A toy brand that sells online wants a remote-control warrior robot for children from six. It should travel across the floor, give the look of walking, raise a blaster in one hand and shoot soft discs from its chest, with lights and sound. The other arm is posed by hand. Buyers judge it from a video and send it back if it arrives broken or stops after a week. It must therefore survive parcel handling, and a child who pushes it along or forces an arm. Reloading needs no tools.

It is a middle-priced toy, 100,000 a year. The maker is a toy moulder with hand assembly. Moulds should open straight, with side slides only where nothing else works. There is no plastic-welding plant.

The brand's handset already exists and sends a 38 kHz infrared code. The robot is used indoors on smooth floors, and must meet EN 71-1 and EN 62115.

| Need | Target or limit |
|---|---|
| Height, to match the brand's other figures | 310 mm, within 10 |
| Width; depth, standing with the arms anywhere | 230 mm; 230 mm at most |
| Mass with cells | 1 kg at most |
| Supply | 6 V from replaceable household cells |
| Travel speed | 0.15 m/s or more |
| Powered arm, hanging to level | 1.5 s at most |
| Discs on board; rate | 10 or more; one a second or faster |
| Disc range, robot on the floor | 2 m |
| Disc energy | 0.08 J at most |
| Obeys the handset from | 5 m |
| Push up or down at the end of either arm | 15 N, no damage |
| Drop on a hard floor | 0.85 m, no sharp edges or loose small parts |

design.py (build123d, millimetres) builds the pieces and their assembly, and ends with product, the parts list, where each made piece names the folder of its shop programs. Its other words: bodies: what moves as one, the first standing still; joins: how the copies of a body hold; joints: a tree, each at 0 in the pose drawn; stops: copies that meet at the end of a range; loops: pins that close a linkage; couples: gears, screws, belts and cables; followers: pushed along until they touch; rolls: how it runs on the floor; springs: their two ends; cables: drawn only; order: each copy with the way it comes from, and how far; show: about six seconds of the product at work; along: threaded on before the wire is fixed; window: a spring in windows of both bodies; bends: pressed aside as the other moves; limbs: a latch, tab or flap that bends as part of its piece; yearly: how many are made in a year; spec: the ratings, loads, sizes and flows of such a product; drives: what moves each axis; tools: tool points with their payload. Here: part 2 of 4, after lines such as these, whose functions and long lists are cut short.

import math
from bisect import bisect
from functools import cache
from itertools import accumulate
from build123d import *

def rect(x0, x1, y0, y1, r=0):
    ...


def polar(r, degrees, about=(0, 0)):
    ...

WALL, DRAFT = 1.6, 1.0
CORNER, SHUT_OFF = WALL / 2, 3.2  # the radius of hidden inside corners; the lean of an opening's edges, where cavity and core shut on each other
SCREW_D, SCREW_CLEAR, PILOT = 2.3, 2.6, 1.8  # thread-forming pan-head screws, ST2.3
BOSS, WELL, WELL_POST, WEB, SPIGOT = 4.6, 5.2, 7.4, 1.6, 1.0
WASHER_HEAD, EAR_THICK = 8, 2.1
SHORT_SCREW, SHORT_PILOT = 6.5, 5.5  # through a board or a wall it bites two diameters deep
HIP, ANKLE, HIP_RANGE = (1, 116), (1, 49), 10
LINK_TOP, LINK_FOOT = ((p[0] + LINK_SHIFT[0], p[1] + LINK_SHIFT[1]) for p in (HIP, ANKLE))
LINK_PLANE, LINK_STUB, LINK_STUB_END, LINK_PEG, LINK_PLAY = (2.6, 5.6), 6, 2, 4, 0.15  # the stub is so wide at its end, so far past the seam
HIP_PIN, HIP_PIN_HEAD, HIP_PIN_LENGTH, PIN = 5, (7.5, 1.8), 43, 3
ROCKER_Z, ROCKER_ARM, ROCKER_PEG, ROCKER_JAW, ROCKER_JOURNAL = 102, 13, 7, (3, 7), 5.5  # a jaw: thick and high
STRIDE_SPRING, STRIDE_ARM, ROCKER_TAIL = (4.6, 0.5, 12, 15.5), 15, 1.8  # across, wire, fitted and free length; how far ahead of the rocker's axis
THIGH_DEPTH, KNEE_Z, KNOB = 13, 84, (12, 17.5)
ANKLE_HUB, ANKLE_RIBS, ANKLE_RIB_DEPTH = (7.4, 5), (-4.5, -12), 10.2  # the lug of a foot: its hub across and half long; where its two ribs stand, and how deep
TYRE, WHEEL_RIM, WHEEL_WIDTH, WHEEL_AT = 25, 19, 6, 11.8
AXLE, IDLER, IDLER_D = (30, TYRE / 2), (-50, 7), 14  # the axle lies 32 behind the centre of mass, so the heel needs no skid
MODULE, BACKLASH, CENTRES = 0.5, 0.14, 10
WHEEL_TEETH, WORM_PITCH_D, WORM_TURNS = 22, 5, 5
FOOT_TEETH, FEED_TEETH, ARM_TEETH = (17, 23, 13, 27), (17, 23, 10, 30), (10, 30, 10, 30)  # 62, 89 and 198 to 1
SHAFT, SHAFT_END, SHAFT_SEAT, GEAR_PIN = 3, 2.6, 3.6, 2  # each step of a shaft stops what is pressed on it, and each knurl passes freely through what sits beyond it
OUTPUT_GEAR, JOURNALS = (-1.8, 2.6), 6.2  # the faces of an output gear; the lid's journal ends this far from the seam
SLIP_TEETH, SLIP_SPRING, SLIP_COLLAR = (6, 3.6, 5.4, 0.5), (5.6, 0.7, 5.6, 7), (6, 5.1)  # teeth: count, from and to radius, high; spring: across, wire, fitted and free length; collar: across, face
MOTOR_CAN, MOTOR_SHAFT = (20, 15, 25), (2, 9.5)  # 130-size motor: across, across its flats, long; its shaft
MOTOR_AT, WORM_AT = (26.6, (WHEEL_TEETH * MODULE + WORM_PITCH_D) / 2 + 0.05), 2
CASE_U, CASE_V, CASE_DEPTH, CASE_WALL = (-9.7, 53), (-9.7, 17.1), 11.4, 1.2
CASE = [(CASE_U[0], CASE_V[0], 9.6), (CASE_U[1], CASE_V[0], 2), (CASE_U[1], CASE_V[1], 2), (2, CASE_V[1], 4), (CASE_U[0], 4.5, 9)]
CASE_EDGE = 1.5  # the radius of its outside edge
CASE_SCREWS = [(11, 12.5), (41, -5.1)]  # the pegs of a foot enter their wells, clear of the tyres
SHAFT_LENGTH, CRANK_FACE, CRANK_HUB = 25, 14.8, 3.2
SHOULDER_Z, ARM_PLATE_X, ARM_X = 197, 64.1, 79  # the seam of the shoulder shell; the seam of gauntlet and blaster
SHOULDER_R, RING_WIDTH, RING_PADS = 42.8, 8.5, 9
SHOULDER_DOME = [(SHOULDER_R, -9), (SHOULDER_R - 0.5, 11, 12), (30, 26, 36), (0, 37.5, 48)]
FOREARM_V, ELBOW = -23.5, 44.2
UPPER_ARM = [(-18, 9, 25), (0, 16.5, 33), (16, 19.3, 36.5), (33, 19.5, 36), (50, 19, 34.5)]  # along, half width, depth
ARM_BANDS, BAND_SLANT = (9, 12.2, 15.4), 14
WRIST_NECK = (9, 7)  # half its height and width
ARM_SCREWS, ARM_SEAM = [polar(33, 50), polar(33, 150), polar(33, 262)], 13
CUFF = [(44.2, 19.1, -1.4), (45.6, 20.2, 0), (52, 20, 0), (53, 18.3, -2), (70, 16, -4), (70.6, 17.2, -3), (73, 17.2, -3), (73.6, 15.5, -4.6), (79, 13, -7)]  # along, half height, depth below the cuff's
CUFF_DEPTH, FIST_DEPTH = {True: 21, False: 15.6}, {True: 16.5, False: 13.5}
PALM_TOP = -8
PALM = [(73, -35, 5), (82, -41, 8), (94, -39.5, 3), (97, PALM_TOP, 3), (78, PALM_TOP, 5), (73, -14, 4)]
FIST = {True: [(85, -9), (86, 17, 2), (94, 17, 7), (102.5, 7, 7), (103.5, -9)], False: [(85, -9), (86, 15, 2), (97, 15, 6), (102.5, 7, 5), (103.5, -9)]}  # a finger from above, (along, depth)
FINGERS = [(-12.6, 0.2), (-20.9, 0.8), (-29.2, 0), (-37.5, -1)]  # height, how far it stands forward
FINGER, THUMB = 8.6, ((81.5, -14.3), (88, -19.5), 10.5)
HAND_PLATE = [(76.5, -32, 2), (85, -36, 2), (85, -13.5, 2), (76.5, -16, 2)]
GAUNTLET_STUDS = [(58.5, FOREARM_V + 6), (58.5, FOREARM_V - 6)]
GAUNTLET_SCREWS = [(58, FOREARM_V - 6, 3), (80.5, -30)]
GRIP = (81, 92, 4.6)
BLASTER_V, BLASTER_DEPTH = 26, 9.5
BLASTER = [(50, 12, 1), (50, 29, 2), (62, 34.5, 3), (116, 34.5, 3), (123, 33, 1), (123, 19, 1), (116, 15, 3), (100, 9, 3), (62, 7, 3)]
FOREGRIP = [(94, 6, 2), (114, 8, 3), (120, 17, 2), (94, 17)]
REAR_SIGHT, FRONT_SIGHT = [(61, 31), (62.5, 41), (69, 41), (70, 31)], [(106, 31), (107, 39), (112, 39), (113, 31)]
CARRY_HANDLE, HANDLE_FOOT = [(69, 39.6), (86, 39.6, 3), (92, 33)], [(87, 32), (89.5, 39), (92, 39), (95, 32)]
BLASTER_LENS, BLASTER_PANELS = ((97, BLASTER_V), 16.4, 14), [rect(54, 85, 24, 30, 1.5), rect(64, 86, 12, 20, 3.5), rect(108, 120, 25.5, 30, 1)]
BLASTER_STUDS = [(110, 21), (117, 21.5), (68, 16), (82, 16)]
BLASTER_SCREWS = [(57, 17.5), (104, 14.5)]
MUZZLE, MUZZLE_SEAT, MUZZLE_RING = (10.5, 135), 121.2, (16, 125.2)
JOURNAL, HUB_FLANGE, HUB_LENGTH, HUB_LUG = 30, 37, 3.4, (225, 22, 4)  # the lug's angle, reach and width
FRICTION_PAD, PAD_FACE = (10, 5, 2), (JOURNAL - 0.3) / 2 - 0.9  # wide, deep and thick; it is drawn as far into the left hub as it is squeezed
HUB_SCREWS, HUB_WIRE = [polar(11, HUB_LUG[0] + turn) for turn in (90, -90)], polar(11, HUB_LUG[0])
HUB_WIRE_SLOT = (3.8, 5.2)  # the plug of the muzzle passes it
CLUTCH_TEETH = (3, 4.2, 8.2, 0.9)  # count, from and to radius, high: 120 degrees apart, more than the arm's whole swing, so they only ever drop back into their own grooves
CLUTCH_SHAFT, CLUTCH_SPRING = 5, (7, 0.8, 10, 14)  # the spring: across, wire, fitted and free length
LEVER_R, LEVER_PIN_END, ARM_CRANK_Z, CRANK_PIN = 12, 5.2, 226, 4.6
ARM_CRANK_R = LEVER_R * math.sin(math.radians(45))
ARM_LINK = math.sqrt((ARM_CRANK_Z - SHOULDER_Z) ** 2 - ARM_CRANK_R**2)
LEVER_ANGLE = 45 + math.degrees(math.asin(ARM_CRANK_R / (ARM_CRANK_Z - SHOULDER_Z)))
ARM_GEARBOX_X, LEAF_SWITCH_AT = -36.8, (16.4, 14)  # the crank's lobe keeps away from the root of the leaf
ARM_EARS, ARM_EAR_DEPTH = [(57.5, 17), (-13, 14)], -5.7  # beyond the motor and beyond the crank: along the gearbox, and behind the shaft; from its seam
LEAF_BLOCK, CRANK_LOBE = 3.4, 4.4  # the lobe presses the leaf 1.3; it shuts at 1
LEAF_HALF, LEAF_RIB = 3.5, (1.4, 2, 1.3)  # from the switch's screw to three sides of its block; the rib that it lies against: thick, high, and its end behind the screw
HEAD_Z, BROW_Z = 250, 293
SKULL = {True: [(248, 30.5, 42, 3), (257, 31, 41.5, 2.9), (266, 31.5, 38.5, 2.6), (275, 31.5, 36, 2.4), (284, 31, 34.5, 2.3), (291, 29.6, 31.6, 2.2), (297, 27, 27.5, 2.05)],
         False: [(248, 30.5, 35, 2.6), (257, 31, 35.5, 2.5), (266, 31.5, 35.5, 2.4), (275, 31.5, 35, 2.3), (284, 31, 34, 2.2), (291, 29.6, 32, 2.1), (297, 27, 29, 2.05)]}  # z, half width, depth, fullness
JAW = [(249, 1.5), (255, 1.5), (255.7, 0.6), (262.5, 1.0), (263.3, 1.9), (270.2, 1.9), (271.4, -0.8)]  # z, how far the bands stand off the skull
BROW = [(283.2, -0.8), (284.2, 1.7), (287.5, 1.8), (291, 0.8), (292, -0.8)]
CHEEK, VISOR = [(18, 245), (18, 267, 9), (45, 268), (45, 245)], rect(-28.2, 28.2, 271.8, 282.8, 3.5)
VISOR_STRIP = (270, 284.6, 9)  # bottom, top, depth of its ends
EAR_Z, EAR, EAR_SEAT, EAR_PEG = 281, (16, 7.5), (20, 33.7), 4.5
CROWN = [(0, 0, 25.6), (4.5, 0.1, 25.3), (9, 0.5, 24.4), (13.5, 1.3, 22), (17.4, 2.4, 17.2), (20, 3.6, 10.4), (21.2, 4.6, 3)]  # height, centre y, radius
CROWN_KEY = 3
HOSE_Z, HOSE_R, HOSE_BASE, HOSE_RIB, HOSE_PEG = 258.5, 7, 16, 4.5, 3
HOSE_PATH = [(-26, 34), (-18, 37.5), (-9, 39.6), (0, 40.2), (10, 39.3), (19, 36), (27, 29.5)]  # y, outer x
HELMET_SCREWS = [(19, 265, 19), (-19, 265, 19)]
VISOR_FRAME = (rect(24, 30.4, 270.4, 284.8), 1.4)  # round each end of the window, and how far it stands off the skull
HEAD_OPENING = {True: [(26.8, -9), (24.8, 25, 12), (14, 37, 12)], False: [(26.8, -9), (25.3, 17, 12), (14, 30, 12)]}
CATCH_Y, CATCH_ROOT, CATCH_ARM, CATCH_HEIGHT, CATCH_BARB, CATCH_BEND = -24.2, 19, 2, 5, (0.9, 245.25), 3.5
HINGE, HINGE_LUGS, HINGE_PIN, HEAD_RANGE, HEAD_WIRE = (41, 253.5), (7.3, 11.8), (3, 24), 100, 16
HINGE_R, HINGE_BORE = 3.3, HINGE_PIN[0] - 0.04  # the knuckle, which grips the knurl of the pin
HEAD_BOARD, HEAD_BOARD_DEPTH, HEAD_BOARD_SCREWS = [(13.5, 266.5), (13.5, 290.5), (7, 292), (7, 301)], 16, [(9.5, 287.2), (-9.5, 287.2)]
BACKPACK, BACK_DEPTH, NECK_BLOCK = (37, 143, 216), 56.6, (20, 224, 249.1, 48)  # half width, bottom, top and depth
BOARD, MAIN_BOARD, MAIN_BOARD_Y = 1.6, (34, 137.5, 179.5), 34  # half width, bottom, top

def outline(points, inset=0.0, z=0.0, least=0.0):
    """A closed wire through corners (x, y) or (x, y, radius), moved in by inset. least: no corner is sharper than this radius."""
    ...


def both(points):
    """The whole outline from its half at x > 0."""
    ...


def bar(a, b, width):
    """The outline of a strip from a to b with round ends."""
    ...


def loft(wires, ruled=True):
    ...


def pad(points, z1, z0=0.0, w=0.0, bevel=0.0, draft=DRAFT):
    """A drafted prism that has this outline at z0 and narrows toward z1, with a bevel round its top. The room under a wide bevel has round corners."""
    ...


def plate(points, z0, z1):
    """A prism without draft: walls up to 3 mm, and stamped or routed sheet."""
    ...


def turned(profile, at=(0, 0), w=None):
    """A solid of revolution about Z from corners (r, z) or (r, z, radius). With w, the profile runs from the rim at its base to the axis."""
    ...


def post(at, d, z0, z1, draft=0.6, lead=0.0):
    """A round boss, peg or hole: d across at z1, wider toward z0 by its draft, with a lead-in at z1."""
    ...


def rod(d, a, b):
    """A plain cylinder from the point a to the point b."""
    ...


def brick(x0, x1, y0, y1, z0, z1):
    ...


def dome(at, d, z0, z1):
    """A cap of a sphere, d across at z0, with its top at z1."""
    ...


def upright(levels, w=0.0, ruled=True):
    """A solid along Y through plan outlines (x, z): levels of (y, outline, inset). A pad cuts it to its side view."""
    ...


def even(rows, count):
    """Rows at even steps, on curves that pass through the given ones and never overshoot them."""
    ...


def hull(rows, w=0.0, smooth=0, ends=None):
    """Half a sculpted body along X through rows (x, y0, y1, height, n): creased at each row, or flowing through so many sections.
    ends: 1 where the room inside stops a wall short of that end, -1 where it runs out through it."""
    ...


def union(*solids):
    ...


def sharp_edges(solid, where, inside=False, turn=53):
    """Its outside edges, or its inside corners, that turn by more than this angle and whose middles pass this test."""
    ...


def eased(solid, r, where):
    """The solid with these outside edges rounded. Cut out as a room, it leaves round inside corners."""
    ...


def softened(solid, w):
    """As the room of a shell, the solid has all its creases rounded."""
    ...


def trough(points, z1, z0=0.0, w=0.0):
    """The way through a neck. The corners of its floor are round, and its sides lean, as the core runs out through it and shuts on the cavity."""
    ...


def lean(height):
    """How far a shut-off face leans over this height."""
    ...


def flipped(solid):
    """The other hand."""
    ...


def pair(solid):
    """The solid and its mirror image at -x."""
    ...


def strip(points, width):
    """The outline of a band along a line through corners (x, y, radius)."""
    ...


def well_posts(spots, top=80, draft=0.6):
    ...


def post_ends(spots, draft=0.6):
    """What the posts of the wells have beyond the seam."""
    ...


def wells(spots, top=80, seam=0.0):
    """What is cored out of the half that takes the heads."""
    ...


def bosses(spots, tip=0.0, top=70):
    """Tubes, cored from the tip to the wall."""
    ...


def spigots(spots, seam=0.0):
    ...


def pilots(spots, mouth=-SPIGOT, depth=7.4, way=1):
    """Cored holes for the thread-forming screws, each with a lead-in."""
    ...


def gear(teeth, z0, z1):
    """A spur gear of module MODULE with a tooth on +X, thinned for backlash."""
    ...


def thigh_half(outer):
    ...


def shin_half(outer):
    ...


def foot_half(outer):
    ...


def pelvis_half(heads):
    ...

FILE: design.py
def make_right_thigh_outer():
    return flipped(thigh_half(True))


def make_right_thigh_inner():
    return thigh_half(False)


def make_left_shin_outer():
    return shin_half(True)


def make_left_shin_inner():
    return flipped(shin_half(False))


def make_right_shin_outer():
    return flipped(shin_half(True))


def make_right_shin_inner():
    return shin_half(False)


def make_left_foot_outer():
    return foot_half(True)


def make_left_foot_inner():
    return flipped(foot_half(False))


def make_right_foot_outer():
    return flipped(foot_half(True))


def make_right_foot_inner():
    return foot_half(False)


def make_pelvis_left():
    return pelvis_half(True)


def make_pelvis_right():
    return flipped(pelvis_half(False))


def make_leg_link():
    """Its top eye has the taper of the stub of the pelvis, and its peg turns in the lug of the foot's gearbox: the play of both lets the body nod half a degree each way.."""
    length, thick, top = HIP[1] - ANKLE[1], LINK_PLANE[1] - LINK_PLANE[0], LINK_PLANE[1] + THIGH_DEPTH - WALL - 0.4
    eye = LINK_STUB + LINK_PLAY - 2 * (top - LINK_PLANE[1] - LINK_STUB_END) * math.tan(math.radians(0.6))
    with BuildPart() as link:
        with BuildSketch():
            with Locations((0, length / 2)):
                SlotCenterToCenter(length, 6, rotation=90)
            Circle(3.8)
        extrude(amount=thick)
        add(post((0, length), LINK_STUB + 2.8, 0, top))
        add(post((0, 0), LINK_PEG, thick, thick + 5.4, 0, lead=0.4))
        add([post((0, length), eye, 0, top), post((0, length), eye - 0.2, -1, 0.6, 25), post((0, 0), LINK_PEG - 2.4, -1, thick)], mode=Mode.SUBTRACT)
    return link.part


def make_hip_rocker():
    """A fork at each end takes the peg of a thigh, so that one leg goes back as the other goes forward."""
    (thick, high), (across, _, fitted, _) = ROCKER_JAW, STRIDE_SPRING
    nose, yoke = ROCKER_PEG / 2 + 0.1 + thick / 2, ROCKER_ARM - 4.6
    with BuildPart() as rocker:
        with BuildSketch():
            Circle(ROCKER_JOURNAL / 2 + 0.8)
            with GridLocations(0, 2 * nose + 1.2, 1, 2):
                Rectangle(2 * ROCKER_ARM, thick)
            with GridLocations(2 * yoke, 0, 2, 1):
                Rectangle(2.2, 2 * nose)
            Rectangle(2.2, 2 * nose)
            with GridLocations(2 * ROCKER_ARM, 2 * nose, 2, 2):
                Circle(thick / 2)
        extrude(amount=high / 2, both=True)
        with BuildSketch():
            Rectangle(2 * yoke, 2 * nose)
            with Locations((0, -nose)):
                RectangleRounded(fitted + 5.6, STRIDE_ARM - nose + across / 2 + 3.6, 1, align=(Align.CENTER, Align.MAX))
            with Locations((0, -STRIDE_ARM)):
                Rectangle(fitted, across + 2.8, mode=Mode.SUBTRACT)
        extrude(amount=ROCKER_TAIL / 2, both=True)
        add([post((0, 0), d, 0, way * (high / 2 + up), lead=lead) for way in (1, -1) for d, up, lead in ((ROCKER_JOURNAL, 2.6, 0.3), (ROCKER_JOURNAL + 1.3, 0.4, 0))])
        add(bore(ROCKER_JOURNAL - 2.7, -high / 2 - 2.6, high / 2 + 2.6, lead=0.1), mode=Mode.SUBTRACT)
    return rocker.part


def make_stride_spring():
    """4 N as fitted and 7 N at the end of the stride: 0.5 N at each foot, which evens out a tenth of difference between the motors' speeds.."""
    return coil(*STRIDE_SPRING[:3])


def make_hip_pin():
    with BuildPart() as pin:
        add(turned([(0, -HIP_PIN_LENGTH), (HIP_PIN / 2 - 0.4, -HIP_PIN_LENGTH), (HIP_PIN / 2, 0.6 - HIP_PIN_LENGTH), (HIP_PIN / 2, 0, 0.2), (HIP_PIN_HEAD[0] / 2, 0),
                    (HIP_PIN_HEAD[0] / 2, HIP_PIN_HEAD[1], 0.5), (0, HIP_PIN_HEAD[1])]))
    return pin.part


def wheel_body(rim, hub):
    with BuildPart() as wheel:
        Cylinder(rim / 2, WHEEL_WIDTH)
        with BuildSketch(Plane.XY.offset(0.8), Plane.XY.offset(-WHEEL_WIDTH / 2)):
            Circle(rim / 2 - 1.5)
            Circle(hub, mode=Mode.SUBTRACT)
        extrude(amount=WHEEL_WIDTH / 2 - 0.8, mode=Mode.SUBTRACT)
    return wheel.part


def make_wheel():
    """Pressed on the knurl of its axle, up to the step."""
    with BuildPart() as wheel:
        add(wheel_body(WHEEL_RIM, 3.1))
        add(bore(SHAFT_END - 0.04, -WHEEL_WIDTH / 2, WHEEL_WIDTH / 2), mode=Mode.SUBTRACT)
    return wheel.part


def rubber_ring(inside, outside, edge):
    half = WHEEL_WIDTH / 2
    with BuildPart() as tyre:
        add(turned([(inside / 2, -half), (outside / 2, -half, edge), (outside / 2, half, edge), (inside / 2, half)]))
    return tyre.part


def make_tyre():
    return rubber_ring(WHEEL_RIM - 0.6, TYRE, 1)  # stretched 3% on its wheel


def make_idle_roller():
    half = WHEEL_WIDTH / 2
    with BuildPart() as roller:
        add(turned([(0, -half), (IDLER_D / 2, -half, 0.8), (IDLER_D / 2, half, 0.8), (0, half)]))
        with BuildSketch(Plane.XY.offset(0.8), Plane.XY.offset(-half)):
            Circle(IDLER_D / 2 - 1.7)
            Circle(3.2, mode=Mode.SUBTRACT)
        extrude(amount=half - 0.8, mode=Mode.SUBTRACT)
        add(bore(PIN + 0.2, -half, half), mode=Mode.SUBTRACT)
    return roller.part


# ---------------------------------------------------------------- gearbox: X runs from the output shaft to the motor, the lid is on +Z


def bore(d, z0, z1, at=(0, 0), lead=0.25):
    """A through hole with a lead-in at each mouth."""
    r = d / 2
    return turned([(0, z0 - 1), (r + lead, z0 - 1), (r + lead, z0), (r, z0 + lead), (r, z1 - lead), (r + lead, z1), (r + lead, z1 + 1), (0, z1 + 1)], at)


def ratio(teeth):
    return WHEEL_TEETH * teeth[1] / teeth[0] * teeth[3] / teeth[2]


def case_form(w):
    return pad(CASE, CASE_DEPTH, w=w) if w == CASE_WALL else eased(pad(CASE, CASE_DEPTH, w=w), CASE_EDGE - w, lambda at: at.Z > CASE_DEPTH - CASE_WALL)


def case_mouths():
    """The seat of the motor's end bell, and the window for its two tags."""
    end, v = MOTOR_AT[0] + MOTOR_CAN[2], MOTOR_AT[1]
    return [rod(10.1, (end - 1, v, 0), (end + 3, v, 0)), pad(rect(end - 4.7, end - 0.4, v + 6, v + 12), 6, -1, draft=SHUT_OFF)]


def case_half(gears_at):
    """What lid and base have in common; the bosses of the three shafts stand in to gears_at."""
    (u, v), end = MOTOR_AT, MOTOR_AT[0] + MOTOR_CAN[2]
    cradle = [pad(rect(u - 1.4, u - 0.1, v - 4, CASE_V[1]), -1, 12, draft=0.55), *(pad(rect(x, x + 1.3, CASE_V[0], v - MOTOR_CAN[1] / 2 - 0.02), -1, 12, draft=0.55) for x in (u + 5, u + 21))]
    journals = [post((k * CENTRES, 0), d, 12, z) for k, (d, z) in enumerate(zip((5.8, 4.4, 4.4), gears_at))]
    with BuildPart() as half:
        add(case_form(0))
        add(eased(case_form(CASE_WALL).cut(*cradle, *journals, *well_posts(CASE_SCREWS, 12)), CASE_WALL / 2, lambda at: at.Z > 0), mode=Mode.SUBTRACT)
        add(rod(MOTOR_CAN[0] + 0.1, (end - 2, v, 0), (end, v, 0)) & brick(u, end, v - 4, v + 4, 5, 12), mode=Mode.SUBTRACT)  # it clears the round for the rim of the motor's end bell
        add([*case_mouths(), rod(6.1, (u - 2, v, 0), (u + 1, v, 0)), post((0, 0), SHAFT + 0.15, gears_at[0] - 1, 12)], mode=Mode.SUBTRACT)
        add([post((k * CENTRES, 0), GEAR_PIN + 0.02, gears_at[k] - 1, 10.15) for k in (1, 2)], mode=Mode.SUBTRACT)
        add([post((k * CENTRES, 0), d, z - 0.1, z + 0.45, 45) for k, (d, z) in enumerate(zip((SHAFT, GEAR_PIN, GEAR_PIN), gears_at))], mode=Mode.SUBTRACT)  # lead-ins
    return half.part


def make_gearbox_lid():
    with BuildPart() as lid:
        add(case_half((JOURNALS, 6.0, JOURNALS)))
        add(wells(CASE_SCREWS), mode=Mode.SUBTRACT)
    return lid.part


def case_sockets():
    return [post(at, WELL, CASE_DEPTH + 1, 7.6) for at in CASE_SCREWS]


@cache
def gearbox_base(journal=0.2 - OUTPUT_GEAR[0]):
    with BuildPart() as base:
        add(case_half((journal, 2.2, 1.7)))
        add(spigots(CASE_SCREWS))
        add([*pilots(CASE_SCREWS, depth=7.2), *case_sockets()], mode=Mode.SUBTRACT)
    return flipped(base.part)


def make_foot_gearbox_base():
    """Its lug carries the ankle pin and the peg of the link. Web and ribs make a channel, on a thickened wall: 13 MPa when the robot is held level by one foot."""
    ankle, link = ((AXLE[0] - y, z - AXLE[1]) for y, z in (ANKLE, LINK_FOOT))
    (rear, front), (hub, half), top, deep = (AXLE[0] - y for y in ANKLE_RIBS), ANKLE_HUB, CASE_V[1] - 0.6, ANKLE_RIB_DEPTH
    web = [(rear - 0.5, top), (link[0] - 0.5, top), (link[0] + 3, link[1] - 2), (link[0] + 3, link[1] + 2.5, 2), (ankle[0] + 2, ankle[1] + 2.8), (ankle[0] + 1, ankle[1] - 2.8), (rear - 0.5, ankle[1] - 8, 2)]
    lines = [[(rear, top), (rear, ankle[1] - 7.6, 3), (ankle[0] + 1.4, ankle[1] - 2.2)], [(front, top), (front, link[1] + 2, 4), (ankle[0] + 2.2, ankle[1] + 1.4)]]
    taper = Plane.YZ * plate([(top - 1, 0), (top - 1, -deep), (top + 4, -deep), (ankle[1] - 4, 0.2 - half), (ankle[1] + 5, 0.2 - half), (ankle[1] + 5, 0)], 0, 60)
    with BuildPart() as base:
        add(gearbox_base(JOURNALS))
        add([plate(web, -2.4, 0), pad(rect(MOTOR_AT[0] - 2, link[0] - 0.3, top - 0.5, top + 2.3), 0.4 - CASE_DEPTH)])
        add([pad(strip(line, 1.8), -deep - 1, draft=0.55) & taper for line in lines])
        fillet(sharp_edges(base.part, lambda at: top + 2 < at.Y < top + 2.5 and at.Z < -2.3, inside=True), CORNER)  # the roots of web and ribs
        add([post(ankle, hub, 0, way * half) for way in (1, -1)] + [post(link, hub, 0, way * 2.4) for way in (1, -1)])
        add([bore(PIN + 0.2, -half, half, ankle), bore(LINK_PEG + LINK_PLAY, -2.4, 2.4, link)], mode=Mode.SUBTRACT)
    return base.part


def blind_bore(d, mouth, floor):
    """A hole with a lead-in; what is pressed into it stops on its floor."""
    r = d / 2
    return turned([(0, mouth - 1), (r + 0.3, mouth - 1), (r + 0.3, mouth), (r, mouth + 0.3), (r, floor), (0, floor)])


def worm_bore():
    return blind_bore(MOTOR_SHAFT[0] - 0.05, 0, MOTOR_SHAFT[1] - WORM_AT)


def make_worm():
    lead, tip, root, land, flank = math.pi * MODULE, WORM_PITCH_D / 2 + MODULE, WORM_PITCH_D / 2 - 1.3 * MODULE, 47, 96
    side = lambda way: Edge.make_spline([Vector(*polar(tip + (root - tip) * k / 6, way * (land + flank * k / 6))) for k in range(7)])
    section = Wire([Edge.make_three_point_arc(*(polar(tip, a) for a in (-land, 0, land))), side(1), Edge.make_three_point_arc(*(polar(root, a) for a in (land + flank, 180, -land - flank))), side(-1)])
    with BuildPart() as worm:
        add(Solid.extrude_linear_with_rotation(Face(section), (0, 0, 0), (0, 0, lead * WORM_TURNS), 360 * WORM_TURNS))
        add([turned([(root - 0.3, z - way * 0.1), (tip + 0.3, z - way * 0.1), (tip + 0.3, z + way * 1.3)]) for z, way in ((0, 1), (lead * WORM_TURNS, -1))], mode=Mode.SUBTRACT)
        add(post((0, 0), 2 * root - 0.7, lead * WORM_TURNS - 0.1, lead * WORM_TURNS + 0.9, 0, lead=0.3))
        add(worm_bore(), mode=Mode.SUBTRACT)
    return worm.part


def worm_wheel(pinion):
    with BuildPart() as wheel:
        add([gear(WHEEL_TEETH, -1.5, 1.5), gear(pinion, 1.5, 6)])
        add(bore(GEAR_PIN + 0.1, -1.5, 6), mode=Mode.SUBTRACT)
    return wheel.part


def middle_gear(teeth, pinion):
    with BuildPart() as cluster:
        add([gear(teeth, 3.4, 5.8), gear(pinion, -2, 3.4)])
        add(bore(GEAR_PIN + 0.1, -2, 5.8), mode=Mode.SUBTRACT)
    return cluster.part


def clutch_teeth(count, r0, r1, high, grow=0.0):
    """Radial teeth on z = 0, with flanks at 45 degrees: overloaded, they ride out of their grooves against a spring."""
    tooth = loft(outline(rect(r0 - grow, r1 + grow, -half, half), 0, z) for z, half in ((-0.3, high + 0.9 + grow), (high + grow, 0.6)))
    return [tooth.rotate(Axis.Z, 360 * k / count + 30) for k in range(count)]


def make_worm_wheel_17():
    return worm_wheel(FOOT_TEETH[0])


def make_worm_wheel_10():
    return worm_wheel(ARM_TEETH[0])


def make_foot_middle_gear():
    return middle_gear(*FOOT_TEETH[1:3])


def make_feed_middle_gear():
    return middle_gear(*FEED_TEETH[1:3])


def make_arm_middle_gear():
    return middle_gear(*ARM_TEETH[1:3])


def make_output_gear_27():
    """It turns freely on the wheel axle, and its spring holds it on the teeth of the clutch dog. They drive with 0.06 N m and slip by 0.09, which is 23 MPa in the pinion's teeth."""
    (z0, z1), (across, _, fitted, _) = OUTPUT_GEAR, SLIP_SPRING
    seat = SLIP_COLLAR[1] - fitted
    with BuildPart() as wheel:
        add(gear(FOOT_TEETH[3], z0, z1))
        add([bore(SHAFT_SEAT + 0.12, z0, seat, lead=0.15), post((0, 0), across + 0.4, z1 + 1, seat)], mode=Mode.SUBTRACT)
        add([tooth.translate((0, 0, z0)) for tooth in clutch_teeth(*SLIP_TEETH, 0.05)], mode=Mode.SUBTRACT)
    return wheel.part


def make_clutch_dog():
    """Pressed on the knurl of the wheel axle, up to the seat of the gear; z = 0 is the gear's face."""
    end = 0.2 - JOURNALS - OUTPUT_GEAR[0]
    with BuildPart() as dog:
        add([post((0, 0), 2 * SLIP_TEETH[2] + 0.6, 0, -2, 0), post((0, 0), 6.2, -2, end), *clutch_teeth(*SLIP_TEETH)])
        add(bore(SHAFT - 0.08, end, 0, lead=0.35), mode=Mode.SUBTRACT)
    return dog.part


def make_wheel_spring():
    """10 N as fitted, 13 N when the teeth ride out."""
    return coil(*SLIP_SPRING[:3])


def make_output_gear_30():
    """Pressed on the knurl of its shaft, up to the step."""
    z0, z1 = OUTPUT_GEAR
    with BuildPart() as wheel:
        add(gear(ARM_TEETH[3], z0, z1))
        add([turned([(3.1, z1 + 1), (3.2, z0 + 2), (5.2, z0 + 2), (5.3, z1 + 1)]), bore(SHAFT - 0.08, z0, z1, lead=0.35)], mode=Mode.SUBTRACT)
    return wheel.part


def steel_pin(d, length, lead=0.3):
    with BuildPart() as pin:
        Cylinder(d / 2, length, align=(Align.CENTER, Align.CENTER, Align.MIN))
        chamfer(pin.edges().filter_by(GeomType.CIRCLE), lead)
    return pin.part


def axle_profile():
    """Half the section of the wheel axle, with z = 0 on the seam of the gearbox: wheel, journal and dog, seat of the gear, collar for the spring, journal, wheel."""
    end, r, seat, (collar, face), tip = SHAFT_END / 2, SHAFT / 2, SHAFT_SEAT / 2, SLIP_COLLAR, WHEEL_AT + WHEEL_WIDTH
    wheel = [(r, WHEEL_AT), (end, WHEEL_AT + r - end), (end, tip - 0.3), (end - 0.3, tip), (0, tip)]
    middle = [(r, OUTPUT_GEAR[0] + r - seat), (seat, OUTPUT_GEAR[0]), (seat, face - 0.2), (seat + 0.2, face), (collar / 2, face), (collar / 2, JOURNALS - 0.2), (r + 0.2, JOURNALS - 0.2), (r, JOURNALS)]
    return [*((x, -z) for x, z in wheel[::-1]), *middle, *wheel]


def make_wheel_axle():
    with BuildPart() as axle:
        add(turned(axle_profile()))
    return axle.part


def crank_shaft_profile():
    """Half the section of a crank shaft, with z = 0 on the seam of the gearbox: crank, journal and gear, the step that stops the gear, journal."""
    end, r, seat, hub, top = SHAFT_END / 2, SHAFT / 2, SHAFT_SEAT / 2, CRANK_HUB - CRANK_FACE, SHAFT_LENGTH - CRANK_FACE
    return [(0, -CRANK_FACE), (end - 0.3, -CRANK_FACE), (end, 0.3 - CRANK_FACE), (end, hub + end - r), (r, hub), (r, OUTPUT_GEAR[1] + r - seat), (seat, OUTPUT_GEAR[1]), (seat, JOURNALS - 0.1),
            (r, JOURNALS - 0.1 + seat - r), (r, top - 0.3), (r - 0.3, top), (0, top)]


def make_crank_shaft():
    with BuildPart() as shaft:
        add(turned(crank_shaft_profile()))
    return shaft.part


def make_motor():
    """The can and end bell of a 130-size motor, with its two tags on one flat."""
    wide, flats, length = MOTOR_CAN
    with BuildPart() as motor:
        with BuildSketch():
            Circle(wide / 2)
            Rectangle(wide, flats, mode=Mode.INTERSECT)
        extrude(amount=-length)
        add([rod(6, (0, 0, 0), (0, 0, 1.6)), rod(10, (0, 0, -length), (0, 0, -length - 2))])
        add([brick(x - 0.9, x + 0.9, flats / 2 - 1, flats / 2 + 2.2, 2.3 - length, 2.7 - length) for x in (-4, 4)])
        add(rod(MOTOR_SHAFT[0] + 0.04, (0, 0, -length - 1), (0, 0, 2)), mode=Mode.SUBTRACT)
    return motor.part


def make_motor_shaft():
    with BuildPart() as shaft:
        add(post((0, 0), MOTOR_SHAFT[0], -MOTOR_CAN[2] - 0.9, MOTOR_SHAFT[1], 0, lead=0.2))
    return shaft.part


# ---------------------------------------------------------------- arms


def upper_arm(w):
    view = lambda half, top: [(FOREARM_V - half - 0.4, -9), (FOREARM_V + half + 0.4, -9), (FOREARM_V + half - 0.5, top, 0.92 * half), (FOREARM_V - half + 0.5, top, 0.92 * half)]
    return loft((Plane.YZ * outline(view(half, top), w, along) for along, half, top in UPPER_ARM), False)


@cache
def shoulder_form(w):
    return softened(union(turned(SHOULDER_DOME, w=w), upper_arm(w) & pad(rect(-12, ELBOW, -60, 10), 50, w=w)), w)


def elbow_mouth():
    """The slot that the neck of the gauntlet slides into; it holds the neck at its narrow end."""
    top = ARM_X - ARM_PLATE_X + WRIST_NECK[1] + 0.1
    half = WRIST_NECK[0] + 0.05 + lean(top + 1)
    plan = [(ELBOW + along, FOREARM_V + way * (half - less)) for way, along, less in ((-1, -5, 0), (-1, 0.6, 0), (-1, 3, 5), (1, 3, 5), (1, 0.6, 0), (1, -5, 0))]
    return pad(plan, top, -1, draft=SHUT_OFF)


@cache
def shoulder_shell():
    step = 360 / RING_PADS
    ring = turned([(0, 0), (SHOULDER_R + 1.4, 0), (SHOULDER_R + 1.1, RING_WIDTH - 0.6), (SHOULDER_R - 1.5, RING_WIDTH + 0.4), (0, RING_WIDTH + 0.4)])
    pads = [ring & pad([polar(r, k * step + a) for r, a in ((38, 14), (47, 14), (47, 14 + step / 2), (38, 14 + step / 2))], 12) for k in range(RING_PADS - 2)]
    grown = upper_arm(-1.1)
    bands = [grown & pad(strip([(along + way * 30 * math.tan(math.radians(BAND_SLANT)), FOREARM_V - way * 30) for way in (-1, 1)], 2.9), 45, draft=0.7) for along in ARM_BANDS]
    with BuildPart() as shell:
        add(shoulder_form(0))
        add(turned([(0, 0), (SHOULDER_R + 0.4, 0), (SHOULDER_R + 0.15, RING_WIDTH - 0.5), (SHOULDER_R - 1.5, RING_WIDTH), (0, RING_WIDTH)]))
        add(pads)
        add(bands)
        add(shoulder_form(WALL).cut(*bosses(ARM_SCREWS, ARM_SEAM)), mode=Mode.SUBTRACT)
        add(spigots(ARM_SCREWS, ARM_SEAM))
        add([elbow_mouth(), *pilots(ARM_SCREWS, ARM_SEAM - SPIGOT)], mode=Mode.SUBTRACT)
    return shell.part


def hub_slot(z0, z1):
    """The way of the muzzle's lead through hub and plate, with the lug on +X."""
    r, (deep, wide) = math.hypot(*HUB_WIRE), HUB_WIRE_SLOT
    return plate(rect(r - deep / 2, r + deep / 2, -wide / 2, wide / 2, 0.6), z0, z1)


@cache
def shoulder_plate():
    """The flat inside of the arm; its tongue closes the slot that the gauntlet slides into."""
    half, top = UPPER_ARM[-1][1] + 0.3, ARM_X - ARM_PLATE_X - WRIST_NECK[1] - 0.1
    with BuildPart() as cover:
        with BuildSketch():
            Circle(SHOULDER_R + 0.4)
            with Locations((ELBOW, FOREARM_V)):
                Rectangle(ELBOW - 6, 2 * half + 0.6, align=(Align.MAX, Align.CENTER))
        extrude(amount=-WALL)
        add(pad(rect(ELBOW - 1.7, ELBOW - 0.1, -50, 0), top) & elbow_mouth().translate((0, 0, -4)) & brick(0, 60, -50, 0, 0, top))
        add([post(at, WELL_POST - 0.2, 0, ARM_SEAM) for at in ARM_SCREWS])
        add(turned([(17.6, -1), (19, -1), (18.8, -WALL - 1.2), (17.8, -WALL - 1.2)]))  # the thrust ring that runs on the torso
        add([flipped(well) for well in wells(ARM_SCREWS, 3, -ARM_SEAM)], mode=Mode.SUBTRACT)
        add([rod(d, (*at, -3), (*at, 1)) for at, d in (((0, 0), CLUTCH_SHAFT + 0.3), *((at, SCREW_CLEAR) for at in HUB_SCREWS))], mode=Mode.SUBTRACT)
        add(hub_slot(-3, 1).rotate(Axis.Z, HUB_LUG[0]), mode=Mode.SUBTRACT)
    return cover.part


def make_right_shoulder_shell():
    return shoulder_shell()


def make_left_shoulder_shell():
    return flipped(shoulder_shell())


def make_right_shoulder_plate():
    return shoulder_plate()


def make_left_shoulder_plate():
    return flipped(shoulder_plate())


@cache
def gauntlet_form(w, outer):
    depth, fist = CUFF_DEPTH[outer], FIST_DEPTH[outer]
    cuff = CUFF if not w else [(ELBOW + 0.8, 19, -1.4), *CUFF[3:5], CUFF[-1]]
    rows = [(along, FOREARM_V - half, FOREARM_V + half, depth + less * (1 if outer else 0.6), 2.2) for along, half, less in cuff]
    half, wide = WRIST_NECK
    neck = (trough if w else pad)(rect(ELBOW - 4.2 - 2 * w, ELBOW + 5, FOREARM_V - half, FOREARM_V + half), wide, w=w)
    palm = pad(PALM, fist, w=w, bevel=4.5)
    core = [(70, -9), (70, FIST[outer][2][1]), *FIST[outer][2:]]
    knuckles = upright([(-45, core, 2.2), (0, core, 2.2)], w) & pad(rect(86, 110, FINGERS[-1][0] - 1.8, FINGERS[0][0] + 2), 30, w=w)
    return union(softened(hull(rows, w, ends=(0.6, -1)) & pad(rect(ELBOW + 0.25, 90, -60, 10), 30, w=w), w), neck, palm, softened(knuckles, w))


def gauntlet_mouths(armed):
    half, wide = WRIST_NECK
    neck = trough(rect(ELBOW - 5.2, ELBOW + 3, FOREARM_V - half + WALL + 0.2, FOREARM_V + half - WALL - 0.2), wide - WALL - 0.1, -1)
    return [neck, pad(rect(GRIP[0] - 0.35, GRIP[1] + 0.35, PALM_TOP - 4.7, 2), GRIP[2] + 0.1, -1, draft=SHUT_OFF)] if armed else [neck]


@cache
def gauntlet_half(outer, armed):
    fist, (half, wide) = FIST_DEPTH[outer], WRIST_NECK
    edges = [(-FINGER / 2, 2.6), (1.1 - FINGER / 2, 0.9), (2.8 - FINGER / 2, 0), (FINGER / 2 - 2.8, 0), (FINGER / 2 - 1.1, 0.9), (FINGER / 2, 2.6)]
    finger = lambda v, ahead: upright([(v + up, [(a + ahead, *rest) for a, *rest in FIST[outer]], inset) for up, inset in edges]) & pad(rect(70, 120, v + 0.05 - FINGER / 2, v - 0.05 + FINGER / 2), 30, draft=0.6)
    with BuildPart() as gauntlet:
        add(gauntlet_form(0, outer))
        add(pad(rect(ELBOW - 4.4, ELBOW - WALL - 0.45, FOREARM_V - half - 2, FOREARM_V + half + 2), wide + 2))  # the flange that the shoulder shell closes round
        add([finger(*place) for place in FINGERS])
        if outer:
            add(pad(HAND_PLATE, fist + 1.1, fist - 3, bevel=1))
            add([dome((82, FOREARM_V + v), 4, fist + 0.8, fist + 2.1) for v in (-7.2, -2.4, 2.4, 7.2)])
            add([post(at, 7, CUFF_DEPTH[True] - 7.5, CUFF_DEPTH[True] - 1.4, 2, lead=0.6) for at in GAUNTLET_STUDS])
            add([pad(strip([at, (65, at[1], 4), (71, (at[1] + FOREARM_V) / 2)], 2.4), CUFF_DEPTH[True] - 3, CUFF_DEPTH[True] - 8, bevel=0.6) for at in GAUNTLET_STUDS])
            add(gauntlet_form(WALL, outer).cut(*bosses(GAUNTLET_SCREWS)), mode=Mode.SUBTRACT)
            add(spigots(GAUNTLET_SCREWS))
            add([*pilots(GAUNTLET_SCREWS), *(post(at, 3.6, 30, CUFF_DEPTH[True] - 2.6) for at in GAUNTLET_STUDS)], mode=Mode.SUBTRACT)
        else:
            add([pad(bar(*THUMB), fist + 2.4, bevel=3), *post_ends(GAUNTLET_SCREWS)])
            add(gauntlet_form(WALL, outer).cut(*well_posts(GAUNTLET_SCREWS)), mode=Mode.SUBTRACT)
            add(wells(GAUNTLET_SCREWS), mode=Mode.SUBTRACT)
        add(gauntlet_mouths(armed), mode=Mode.SUBTRACT)
    return gauntlet.part


def make_right_gauntlet_outer():
    return gauntlet_half(True, True)


def make_right_gauntlet_inner():
    return flipped(gauntlet_half(False, True))


def make_left_gauntlet_outer():
    return flipped(gauntlet_half(True, False))


def make_left_gauntlet_inner():
    return gauntlet_half(False, False)

@cache
def blaster_form(w):
    at, d, top = BLASTER_LENS
    d, rim = d - 2.6 * w, BLASTER_DEPTH - 0.5 - 1.2 * w
    grip = (trough if w else pad)(rect(GRIP[0], GRIP[1], PALM_TOP - 4.1 - 2 * w, 14), GRIP[2], w=w)
    return union(pad(BLASTER, BLASTER_DEPTH, w=w, bevel=2.5), pad(FOREGRIP, 7, w=w, bevel=2), grip, pad(REAR_SIGHT, 7.5, w=w, bevel=1), post(at, d, 4, rim), dome(at, d, rim, top - w))


def blaster_mouths():
    seat = rod(MUZZLE[0] + 1.3, (119, BLASTER_V, 0), (123, BLASTER_V, 0)) & pad(rect(119.95, MUZZLE_SEAT + 0.15, 10, 40), 8, -1, draft=0.55)  # for the flange of the muzzle
    return [trough(rect(GRIP[0] + WALL + 0.2, GRIP[1] - WALL - 0.2, -20, 0), GRIP[2] - WALL - 0.1, -1), rod(MUZZLE[0] + 0.2, (120.5, BLASTER_V, 0), (130, BLASTER_V, 0)), rod(6.4, (117, BLASTER_V, 0), (121, BLASTER_V, 0)), seat]


@cache
def blaster_half(heads):
    d, end = MUZZLE_RING
    ring = rod(d, (122, BLASTER_V, 0), (end, BLASTER_V, 0)) & pad(rect(120, end - 0.2, 10, 40), 12)
    rib = pad(rect(118.4, 119.9, 10, 40), -2, 12, draft=0.55)  # behind the flange of the muzzle
    with BuildPart() as blaster:
        add(blaster_form(0))
        add(pad(rect(GRIP[0] - 1.5, GRIP[1] + 1.5, PALM_TOP - 4.3, PALM_TOP - WALL - 0.2), GRIP[2] + 1.5))  # the flange that the fist closes round
        add(pad(rect(GRIP[0] - 2, GRIP[1] + 2, PALM_TOP + 0.3, PALM_TOP + 2.6), GRIP[2] + 1.2))
        add([ring, pad(FRONT_SIGHT, 6, bevel=1), pad(HANDLE_FOOT, 7, bevel=0.8), pad(strip(CARRY_HANDLE, 2.6), 2.4), pad(rect(93, 122.6, 32.6, 36.3), 2.2)])
        add([pad(panel, BLASTER_DEPTH + 0.9, BLASTER_DEPTH - 2, bevel=0.6) for panel in BLASTER_PANELS])
        add([post(at, 3.6, BLASTER_DEPTH - 2, BLASTER_DEPTH + 1.6, 5, lead=0.5) for at in BLASTER_STUDS])
        add([pad(rect(a, a + 1.6, 5.6 + 0.1 * (a - 94), 13), 7.8, bevel=0.35) for a in (96.5, 109.6, 112.8)])
        add(blaster_form(WALL).cut(*(well_posts if heads else bosses)(BLASTER_SCREWS), rib), mode=Mode.SUBTRACT)
        if not heads:
            add(spigots(BLASTER_SCREWS))
        add([*blaster_mouths(), *(wells if heads else pilots)(BLASTER_SCREWS)], mode=Mode.SUBTRACT)
    return blaster.part


def make_blaster_outer():
    return blaster_half(False)


def make_blaster_inner():
    return flipped(blaster_half(True))


def make_muzzle():
    """A clear cap with a flange behind the blaster's nose; a 5 mm lamp is glued into it."""
    r, length = MUZZLE[0] / 2, MUZZLE[1] - MUZZLE_SEAT
    with BuildPart() as muzzle:
        add(turned([(2.62, -1.2), (r + 0.6, -1.2), (r + 0.6, 0), (r, 0), (r - 0.35, length, 2), (0, length), (0, length - 1.6), (2.48, length - 1.6, 1)]))
    return muzzle.part


def make_shoulder_hub():
    """The journal of an arm, with its flange inside the torso and the lug that meets its stops.."""
    flange, (angle, reach, width) = -HUB_LENGTH - 2, HUB_LUG
    unturn = lambda at: polar(math.hypot(*at), math.degrees(math.atan2(at[1], at[0])) - angle)
    screws = [unturn(at) for at in HUB_SCREWS]
    with BuildPart() as hub:
        with BuildSketch(Plane.XY.offset(flange)):
            Circle(HUB_FLANGE / 2)
            Rectangle(reach, width, align=(Align.MIN, Align.CENTER))
        extrude(amount=2)
        add(post((0, 0), JOURNAL - 0.3, -HUB_LENGTH, 0))
        add(post((0, 0), JOURNAL - 3.5, 1, -HUB_LENGTH).cut(*bosses(screws, 2, -8), *(post((0, way * 12.8), 3.4, -8, 2) for way in (1, -1)), post((0, 0), 8, -8, 2)), mode=Mode.SUBTRACT)
        add([*pilots(screws, 0, 8, -1), bore(CLUTCH_SHAFT + 0.25, flange, 0), hub_slot(-9, -2)], mode=Mode.SUBTRACT)
        add([tooth.translate((0, 0, flange)) for tooth in clutch_teeth(*CLUTCH_TEETH, 0.05)], mode=Mode.SUBTRACT)
    return hub.part


def make_arm_lever():
    """Its teeth are drawn into the hub by the spring on its shaft, and ride out at 0.16 N m."""
    top, at = HUB_LENGTH + 2 + WALL + CLUTCH_SPRING[2], polar(LEVER_R, LEVER_ANGLE - HUB_LUG[0])
    with BuildPart() as lever:
        add([rod(17.6, (0, 0, -2), (0, 0, 0)), plate(bar((0, 0), at, 7.4), -2, 0)])
        add([*clutch_teeth(*CLUTCH_TEETH), post((0, 0), CLUTCH_SHAFT - 0.3, 0, top, 0.5, lead=0.3), post(at, CRANK_PIN - 0.1, -2, -LEVER_PIN_END)])
        add([*pilots([(0, 0)], top, 6.5, -1), *pilots([at], -LEVER_PIN_END, 6), post((0, 0), 2.2, -3, 7)], mode=Mode.SUBTRACT)
    return lever.part


def make_arm_link():
    with BuildPart() as link:
        with BuildSketch():
            with Locations((ARM_LINK / 2, 0)):
                SlotCenterToCenter(ARM_LINK, 5)
            with Locations((0, 0), (ARM_LINK, 0)):
                Circle(4)
        extrude(amount=2)
        add(post((ARM_LINK, 0), 7.6, 0, -0.9))
        add([bore(CRANK_PIN + 0.15, z, 2, (x, 0)) for x, z in ((0, 0), (ARM_LINK, -0.9))], mode=Mode.SUBTRACT)
    return link.part


def make_arm_crank():
    """One turn lifts the arm and lowers it again."""
    at = (ARM_CRANK_R, 0)
    with BuildPart() as crank:
        with BuildSketch():
            Circle(9.5)
            with Locations(at):
                Circle(CRANK_LOBE)
        extrude(amount=2.6)
        add([post((0, 0), 6.4, 0, 2.6 - CRANK_HUB), post(at, CRANK_PIN - 0.15, 2.6, 7.6, lead=0.4)])
        add([bore(SHAFT_END - 0.08, 2.6 - CRANK_HUB, 2.6), post(at, 1.9, -1, 6)], mode=Mode.SUBTRACT)
    return crank.part


def notched_ear(at, x0, x1, y0, y1, z0, z1):
    """An ear across Y that stands along Z from z0, with a notch from its end z1 down to its screw at (x, z)."""
    way = math.copysign(1, z1 - z0)
    notch = loft(Plane.XZ * outline([(at[0] - 1.3, at[1] - way * 1.3, 1.25), (at[0] + 1.3, at[1] - way * 1.3, 1.25), (at[0] + 1.5, z1 + way), (at[0] - 1.5, z1 + way)], 0, -y) for y in (y0 - 1, y1 + 1))
    return pad(rect(x0, x1, y0, y1), z1, z0, draft=0.55) - notch


def make_arm_gearbox_base():
    """A notched ear at each end screws it to the rear torso, so that the link pulls between them. A rib keeps the leaf switch from turning on its screw."""
    (u0, v0), (u1, v1) = ARM_EARS
    (u, v), (thick, high, behind) = LEAF_SWITCH_AT, LEAF_RIB
    rib = pad(rect(u + LEAF_HALF, u + LEAF_HALF + thick, v - LEAF_HALF, v + behind), -CASE_DEPTH - high, CASE_WALL / 2 - CASE_DEPTH, bevel=0.3, draft=0.55)
    boss = pad(rect(CASE_SCREWS[0][0] + WELL / 2 + 0.2, u + BOSS / 2, v - BOSS / 2, CASE_V[1] - CASE_WALL / 2, CORNER), -5.5, 1 - CASE_DEPTH, draft=0.55)  # joined to the wall and the next post
    web = [(u1 - 3, v1 - 1), (u1 - 3, v1 - 3.5), (CASE_U[0] + 0.5, 0), (0, v1 - 1)]
    with BuildPart() as base:
        add([notched_ear((u0, ARM_EAR_DEPTH), CASE_U[1] - 1, u0 + 4.5, v0 - EAR_THICK, v0, 0, 0.4 - CASE_DEPTH), notched_ear((u1, ARM_EAR_DEPTH), u1 - 3.4, 0, v1 - EAR_THICK, v1, 0, ARM_EAR_DEPTH - 3), plate(web, -1.6, 0)])
        add(flipped(case_form(CASE_WALL / 2)), mode=Mode.SUBTRACT)
        add([gearbox_base(), boss, rib])
        add(pilots([LEAF_SWITCH_AT], -CASE_DEPTH, 5.1), mode=Mode.SUBTRACT)
    return base.part


def make_leaf_switch():
    """The block of the switch, with its two tags."""
    with BuildPart() as switch:
        add(brick(-5.8, LEAF_HALF, -LEAF_HALF, LEAF_HALF, 0, LEAF_BLOCK))
        add([brick(x - 0.1, x + 0.1, 3, 6, 0.6, 2.8) for x in (2.5, -2.5)])
        add([rod(SCREW_CLEAR, (0, 0, -1), (0, 0, 5)), brick(-4.8, -4, -4, 0, 0.2, 2.6)], mode=Mode.SUBTRACT)
    return switch.part


def make_switch_leaf():
    """The crank bends the long blade against the short one, which gives with it."""
    with BuildPart() as leaf:
        add([brick(-4.8, -4.65, -19, 0, 0.2, 2.6), brick(-4.15, -4, -11, 0, 0.2, 2.6), brick(-4.8, -4, -3.5, 0, 0.2, 2.6)])
    return leaf.part


def coil(outer, wire, length):
    """A coil spring as the tube that it fills."""
    with BuildPart() as spring:
        with BuildSketch():
            Circle(outer / 2)
            Circle(outer / 2 - wire, mode=Mode.SUBTRACT)
        extrude(amount=length)
    return spring.part


def make_clutch_spring():
    return coil(*CLUTCH_SPRING[:3])


def make_friction_pad():
    """Closing the torso squeezes it 18% on the left hub: 12 N, which holds about 0.17 N m; the arm's weight asks 0.025."""
    wide, deep, thick = FRICTION_PAD
    with BuildPart() as rubber:
        add(plate(rect(-wide / 2, wide / 2, -deep, 0, 0.5), 0, thick))
    return rubber.part


# ---------------------------------------------------------------- head

UPWARD = Plane((0, 0, 0), x_dir=(0, 1, 0), z_dir=(0, 0, 1))


def skull_row(front, z, off=0.0):
    rows = even([(z, -half, half, depth, n) for z, half, depth, n in SKULL[front]], 100)
    _, _, half, depth, n = min(rows, key=lambda r: abs(r[0] - z))
    return z, -half - off, half + off, depth + off, n


@cache
def skull(w, front):
    return UPWARD * hull([(z, -half, half, depth, n) for z, half, depth, n in SKULL[front]], w, smooth=9)


@cache
def helmet_form(w, front):
    return softened(skull(w, front) & pad(rect(-60, 60, HEAD_Z, BROW_Z), 60, w=w, draft=0.6), w)


def helmet_mouths(front):
    """The openings for crown and base, the half holes for the pegs of ears and hoses, and the ways for the hinge lugs and the lead."""
    crown = rod(2 * CROWN[0][2] + 0.3, (0, BROW_Z - 2.6, 0), (0, BROW_Z + 3, 0))
    base = upright([(y, both(HEAD_OPENING[front]), 0) for y in (HEAD_Z - 3, HEAD_Z + 2.6)])
    pegs = [rod(d + 0.1, (way * 28.5, z, 0), (way * 36, z, 0)) for way in (1, -1) for z, d in ((EAR_Z, EAR_PEG), (HOSE_Z, HOSE_PEG))]
    lug, lead = rect(HINGE_LUGS[0] - 1.05, HINGE_LUGS[1] + 1.05, HEAD_Z - 2.4, 262.3), rect(-CHEEK[0][0] - 1.6, -HEAD_WIRE + 2.6, 253.6, 259, 1.4)
    lugs = [*pair(pad(lug, 42, 20, draft=SHUT_OFF)), pad(lead, 42, 20, draft=SHUT_OFF)]
    key = pad(rect(-CROWN_KEY / 2 - 0.15, CROWN_KEY / 2 + 0.15, BROW_Z - 2.6, BROW_Z + 3), CROWN[0][2] + 1.35, 20)
    return [crown, base, *pegs, *([] if front else [*lugs, key])]


def helmet_half(front):
    band = lambda rows: UPWARD * hull([skull_row(front, z, off) for z, off in rows])
    jaw = (band(JAW) & pad(rect(-60, 60, HEAD_Z, 290), 60, draft=0.6)).cut(*pair(pad(CHEEK, -1, 60, draft=0.6)))
    seats = rod(EAR_SEAT[0], (-40, EAR_Z, 0), (40, EAR_Z, 0)) & pad(rect(-EAR_SEAT[1], EAR_SEAT[1], 260, 300), 20)
    view, off = VISOR_FRAME
    frame = pair(band([(z, off) for z in (270, 277.5, 285)]) & pad(view, 40, 9, draft=0.6)) if front else []
    return union(helmet_form(0, front), jaw, band(BROW), seats, *frame)


def helmet_shelves():
    """They hold the flange of the crown up and the base down."""
    return [solid for z0, z1 in ((BROW_Z - 5.1, BROW_Z - 3.35), (HEAD_Z + 4.05, HEAD_Z + 5.8)) for solid in pair(pad(rect(23.5, 40, z0, z1), -2, 36, draft=0.51))]


def visor_window():
    """Its ends are cut back, so that the wall keeps a land."""
    (x, z0, r), _, (_, z1, _), _ = VISOR
    return union(pad(VISOR, 8, 42, draft=0.6), pad(rect(x - 3.5, 3.5 - x, z0, z1, r), 15, 42, draft=0.6))


def make_helmet_front():
    with BuildPart() as helmet:
        add(helmet_half(True))
        add(helmet_form(WALL, True).cut(*bosses(HELMET_SCREWS), *bosses(HEAD_BOARD_SCREWS, HEAD_BOARD_DEPTH), *helmet_shelves()), mode=Mode.SUBTRACT)
        add(spigots(HELMET_SCREWS))
        add([*helmet_mouths(True), *pilots(HELMET_SCREWS), *pilots(HEAD_BOARD_SCREWS, HEAD_BOARD_DEPTH, SHORT_PILOT), visor_window()], mode=Mode.SUBTRACT)
    return helmet.part


def make_helmet_rear():
    with BuildPart() as helmet:
        add([helmet_half(False), *post_ends(HELMET_SCREWS)])
        add(helmet_form(WALL, False).cut(*well_posts(HELMET_SCREWS), *helmet_shelves()), mode=Mode.SUBTRACT)
        add([*helmet_mouths(False), *wells(HELMET_SCREWS)], mode=Mode.SUBTRACT)
    return helmet.part


def make_visor():
    with BuildPart() as visor:
        add(skull(WALL + 0.08, True) & pad(rect(-40, 40, *VISOR_STRIP[:2]), 50, VISOR_STRIP[2]))
        add(skull(WALL + 1.5, True), mode=Mode.SUBTRACT)
    return visor.part


def crown_form(w):
    rows = [(h - w * (k / (len(CROWN) - 1)) ** 1.2 - (w > 0) * 2 * (k == 0), y, r - w * (1 - (k / len(CROWN)) ** 2)) for k, (h, y, r) in enumerate(CROWN)]
    return loft((Wire.make_circle(r, Plane((0, y, h))) for h, y, r in rows), False)


def make_crown():
    with BuildPart() as crown:
        add(crown_form(0))
        add(rod(2 * CROWN[0][2] + 2.4, (0, 0, -1.2), (0, 0, 0)))
        add(brick(-CROWN_KEY / 2, CROWN_KEY / 2, CROWN[0][2] - 0.8, CROWN[0][2] + 1.1, -0.5, 1.8))
        add(crown_form(WALL), mode=Mode.SUBTRACT)
    return crown.part


def make_ear_cap():
    d, high = EAR
    with BuildPart() as ear:
        add(turned([(0, high - 2.6), (0, high - 1), (d / 2 - 2.2, high - 1.2), (d / 2 - 1.8, high), (d / 2 - 0.4, high), (d / 2, high - 0.8), (d / 2 + 0.2, 3.4), (EAR_SEAT[0] / 2 - 0.3, 2.4), (EAR_SEAT[0] / 2 - 0.2, 0),
                    (d / 2 - 1, 0), (d / 2 - 1.5, high - 2.6)]))
        add(post((0, 0), EAR_PEG - 0.3, high - 2.5, -3.5, lead=0.4))
        add(post((0, 0), 1.8, -4, 2), mode=Mode.SUBTRACT)
    return ear.part


@cache
def hose_form(w):
    """Along y, standing on the plane x = HOSE_BASE."""
    path = even([(y, 0, 0, x) for y, x in HOSE_PATH], 200)
    outer = lambda y: min(path, key=lambda r: abs(r[0] - y))[3]
    (start, _), (end, _) = HOSE_PATH[0], HOSE_PATH[-1]
    ribs = [(start + 3 + HOSE_RIB * k + step, less) for k in range(int((end - start - 5) / HOSE_RIB)) for step, less in ((0, 0.7), (1, 0), (HOSE_RIB - 1, 0))]
    rows = [(start, 3.5), (start + 1.2, 1.4), *ribs, (end - 1, 0.7), (end, 2.5)] if not w else [(start + 1 + w, 1.6 + w), *((y, 0.5 + w) for y, x in HOSE_PATH[1:-1]), (end - 1 - w, 0.9 + w)]
    view = lambda r, top: [(HOSE_Z - r - 0.3, -(w > 0)), (HOSE_Z + r + 0.3, -(w > 0)), (HOSE_Z + r - 0.1, top, 0.9 * r), (HOSE_Z - r + 0.1, top, 0.9 * r)]
    return loft(Plane.YZ * outline(view(HOSE_R - less, outer(y) - HOSE_BASE - less), 0, y) for y, less in rows) & pad(rect(start + 0.05, end - 0.05, 240, 280), 40, -2 * (w > 0))


def skull_from_side(w):
    """Both halves of the skull, as the mould of a hose sees them."""
    side = Plane.YZ.offset(HOSE_BASE).location.inverse()
    return [side * (Plane.XZ * skull(w, True)), side * (Rot(0, 0, 180) * (Plane.XZ * skull(w, False)))]


@cache
def collar_hose():
    with BuildPart() as hose:
        add(hose_form(0))
        add(hose_form(1.3), mode=Mode.SUBTRACT)
        for half in skull_from_side(-0.08):
            add(half, mode=Mode.SUBTRACT)
        add(post((0, HOSE_Z), HOSE_PEG - 0.1, HOSE_PATH[3][1] - HOSE_BASE - 1.4, 29 - HOSE_BASE, lead=0.3))
    return hose.part


def make_left_collar_hose():
    return collar_hose()


def make_right_collar_hose():
    return flipped(collar_hose())


def catch_slots():
    """They free the catch's arm from the floor of the base."""
    back = CATCH_Y + CATCH_ARM
    return [*(plate(rect(-4.2, CATCH_ROOT, y0, y1, 0.6), -1, 3) for y0, y1 in ((CATCH_Y - 1.3, CATCH_Y), (back, back + 1.6))), brick(-4.2, -2.5, CATCH_Y - 0.7, back + 0.7, -1, 3)]


def catch_taper():
    """The hook of the catch narrows toward its barb, and with it the pin that forms the barb."""
    return pad(rect(-2.6, 2.6, CATCH_Y - 1.45, CATCH_Y + 5), -8, 3, draft=SHUT_OFF)


def base_plan():
    return both([*((x, -y, r) for x, y, r in HEAD_OPENING[True][:0:-1]), *HEAD_OPENING[False][1:]])


def hinge_tail():
    """Both ends of the land on a hinge lug that lies on the neck when the head is right back."""
    drop = HINGE[1] - NECK_BLOCK[2] + 0.49
    return [polar(math.hypot(along, down), HEAD_RANGE - math.degrees(math.atan2(down, along)), (HINGE[0], HINGE[1] - HEAD_Z)) for along, down in ((2.5, drop - 0.15), (6.8, drop + 0.03))]


def make_head_base():
    """The lid of the magazine, with two hinge lugs and a catch whose ramp lets go at a pull of some 4 N, with 23 MPa in its arm."""
    plan, (y, z), (barb, barb_z) = base_plan(), (HINGE[0], HINGE[1] - HEAD_Z), CATCH_BARB
    heel, tip = hinge_tail()
    lug = [(26, 2.3), (y - 4.4, 2.3), (y - 2.4, z - HINGE_R, 2.2), (y + 2.8, z - HINGE_R, 2.2), heel, (*tip, 0.6), (y + 0.5, tip[1] - 0.5, 1), (y - 3, z + 4.2), (26, 7)]
    rib = [(8, 1), (30, 1), (30, 7.1), (26, 7.1), (8, 2)]  # it leads the lug's load into the floor
    hook = [(CATCH_Y, 0.5), (CATCH_Y, barb_z - HEAD_Z + barb), (CATCH_Y - barb, barb_z - HEAD_Z), (CATCH_Y + 0.3, barb_z - HEAD_Z - 2.2), (CATCH_Y + 1.4, barb_z - HEAD_Z - 2.2), (CATCH_Y + CATCH_ARM, 0.5)]
    with BuildPart() as base:
        add([loft(outline(plan, 0.25, h) for h in (0.05, 2.1)), loft(outline(plan, -1.1, h) for h in (2.1, 3.85))])
        add(loft(outline(plan, 1.9, h) for h in (1.65, 5)), mode=Mode.SUBTRACT)
        add(catch_slots(), mode=Mode.SUBTRACT)
        add(pad(rect(-2.5, CATCH_ROOT + 3.5, CATCH_Y, CATCH_Y + CATCH_ARM), CATCH_HEIGHT, 1.65, draft=0.55))  # the arm stands on edge, stiff against the pull, and runs on into the rim
        add(Plane.YZ * plate(hook, -3, 3) & catch_taper())
        add(pair(Plane.YZ * plate(lug, 0, 20) & (pad(rect(*HINGE_LUGS, 28.6, 60), 12, z, draft=SHUT_OFF) + pad(rect(*HINGE_LUGS, 28.6, 60), -2, z))))
        add(pair(Plane.YZ * plate(rib, 0, 20) & pad(rect(HINGE_LUGS[0] - 0.1, HINGE_LUGS[1] + 0.1, 10, 29.3), 12, 1)))
        add(rod(HINGE_PIN[0] + 0.15, (-15, y, z), (15, y, z)), mode=Mode.SUBTRACT)
    return base.part


def make_hinge_pin():
    return steel_pin(*HINGE_PIN)


def make_cable_tie():
    with BuildPart() as tie:
        Cylinder(2, 2.5)
        add(brick(1.5, 5, -2, 2, -2, 2))
        Hole(1.3)
    return tie.part


def circuit_board(points, holes, z0=0.0):
    with BuildPart() as board:
        add(plate(points, z0, z0 + BOARD))
        add([rod(SCREW_CLEAR + 0.1, (*at, -1), (*at, 3)) for at in holes], mode=Mode.SUBTRACT)
    return board.part


def make_head_board():
    return circuit_board(both(HEAD_BOARD), HEAD_BOARD_SCREWS)


def make_receiver():
    """A 38 kHz infrared receiver, lying on its back."""
    with BuildPart() as receiver:
        add([brick(-2.5, 2.5, -3.45, 3.45, 0, 3), dome((0, 0.8), 4, 3, 4.8)])
    return receiver.part


def make_lamp():
    with BuildPart() as lamp:
        add([turned([(0, 0), (2.9, 0), (2.9, 1), (2.5, 1), (2.5, 8.6, 2.45), (0, 8.6)]), brick(-1.5, 1.5, -0.25, 0.25, -4, 0)])
    return lamp.part
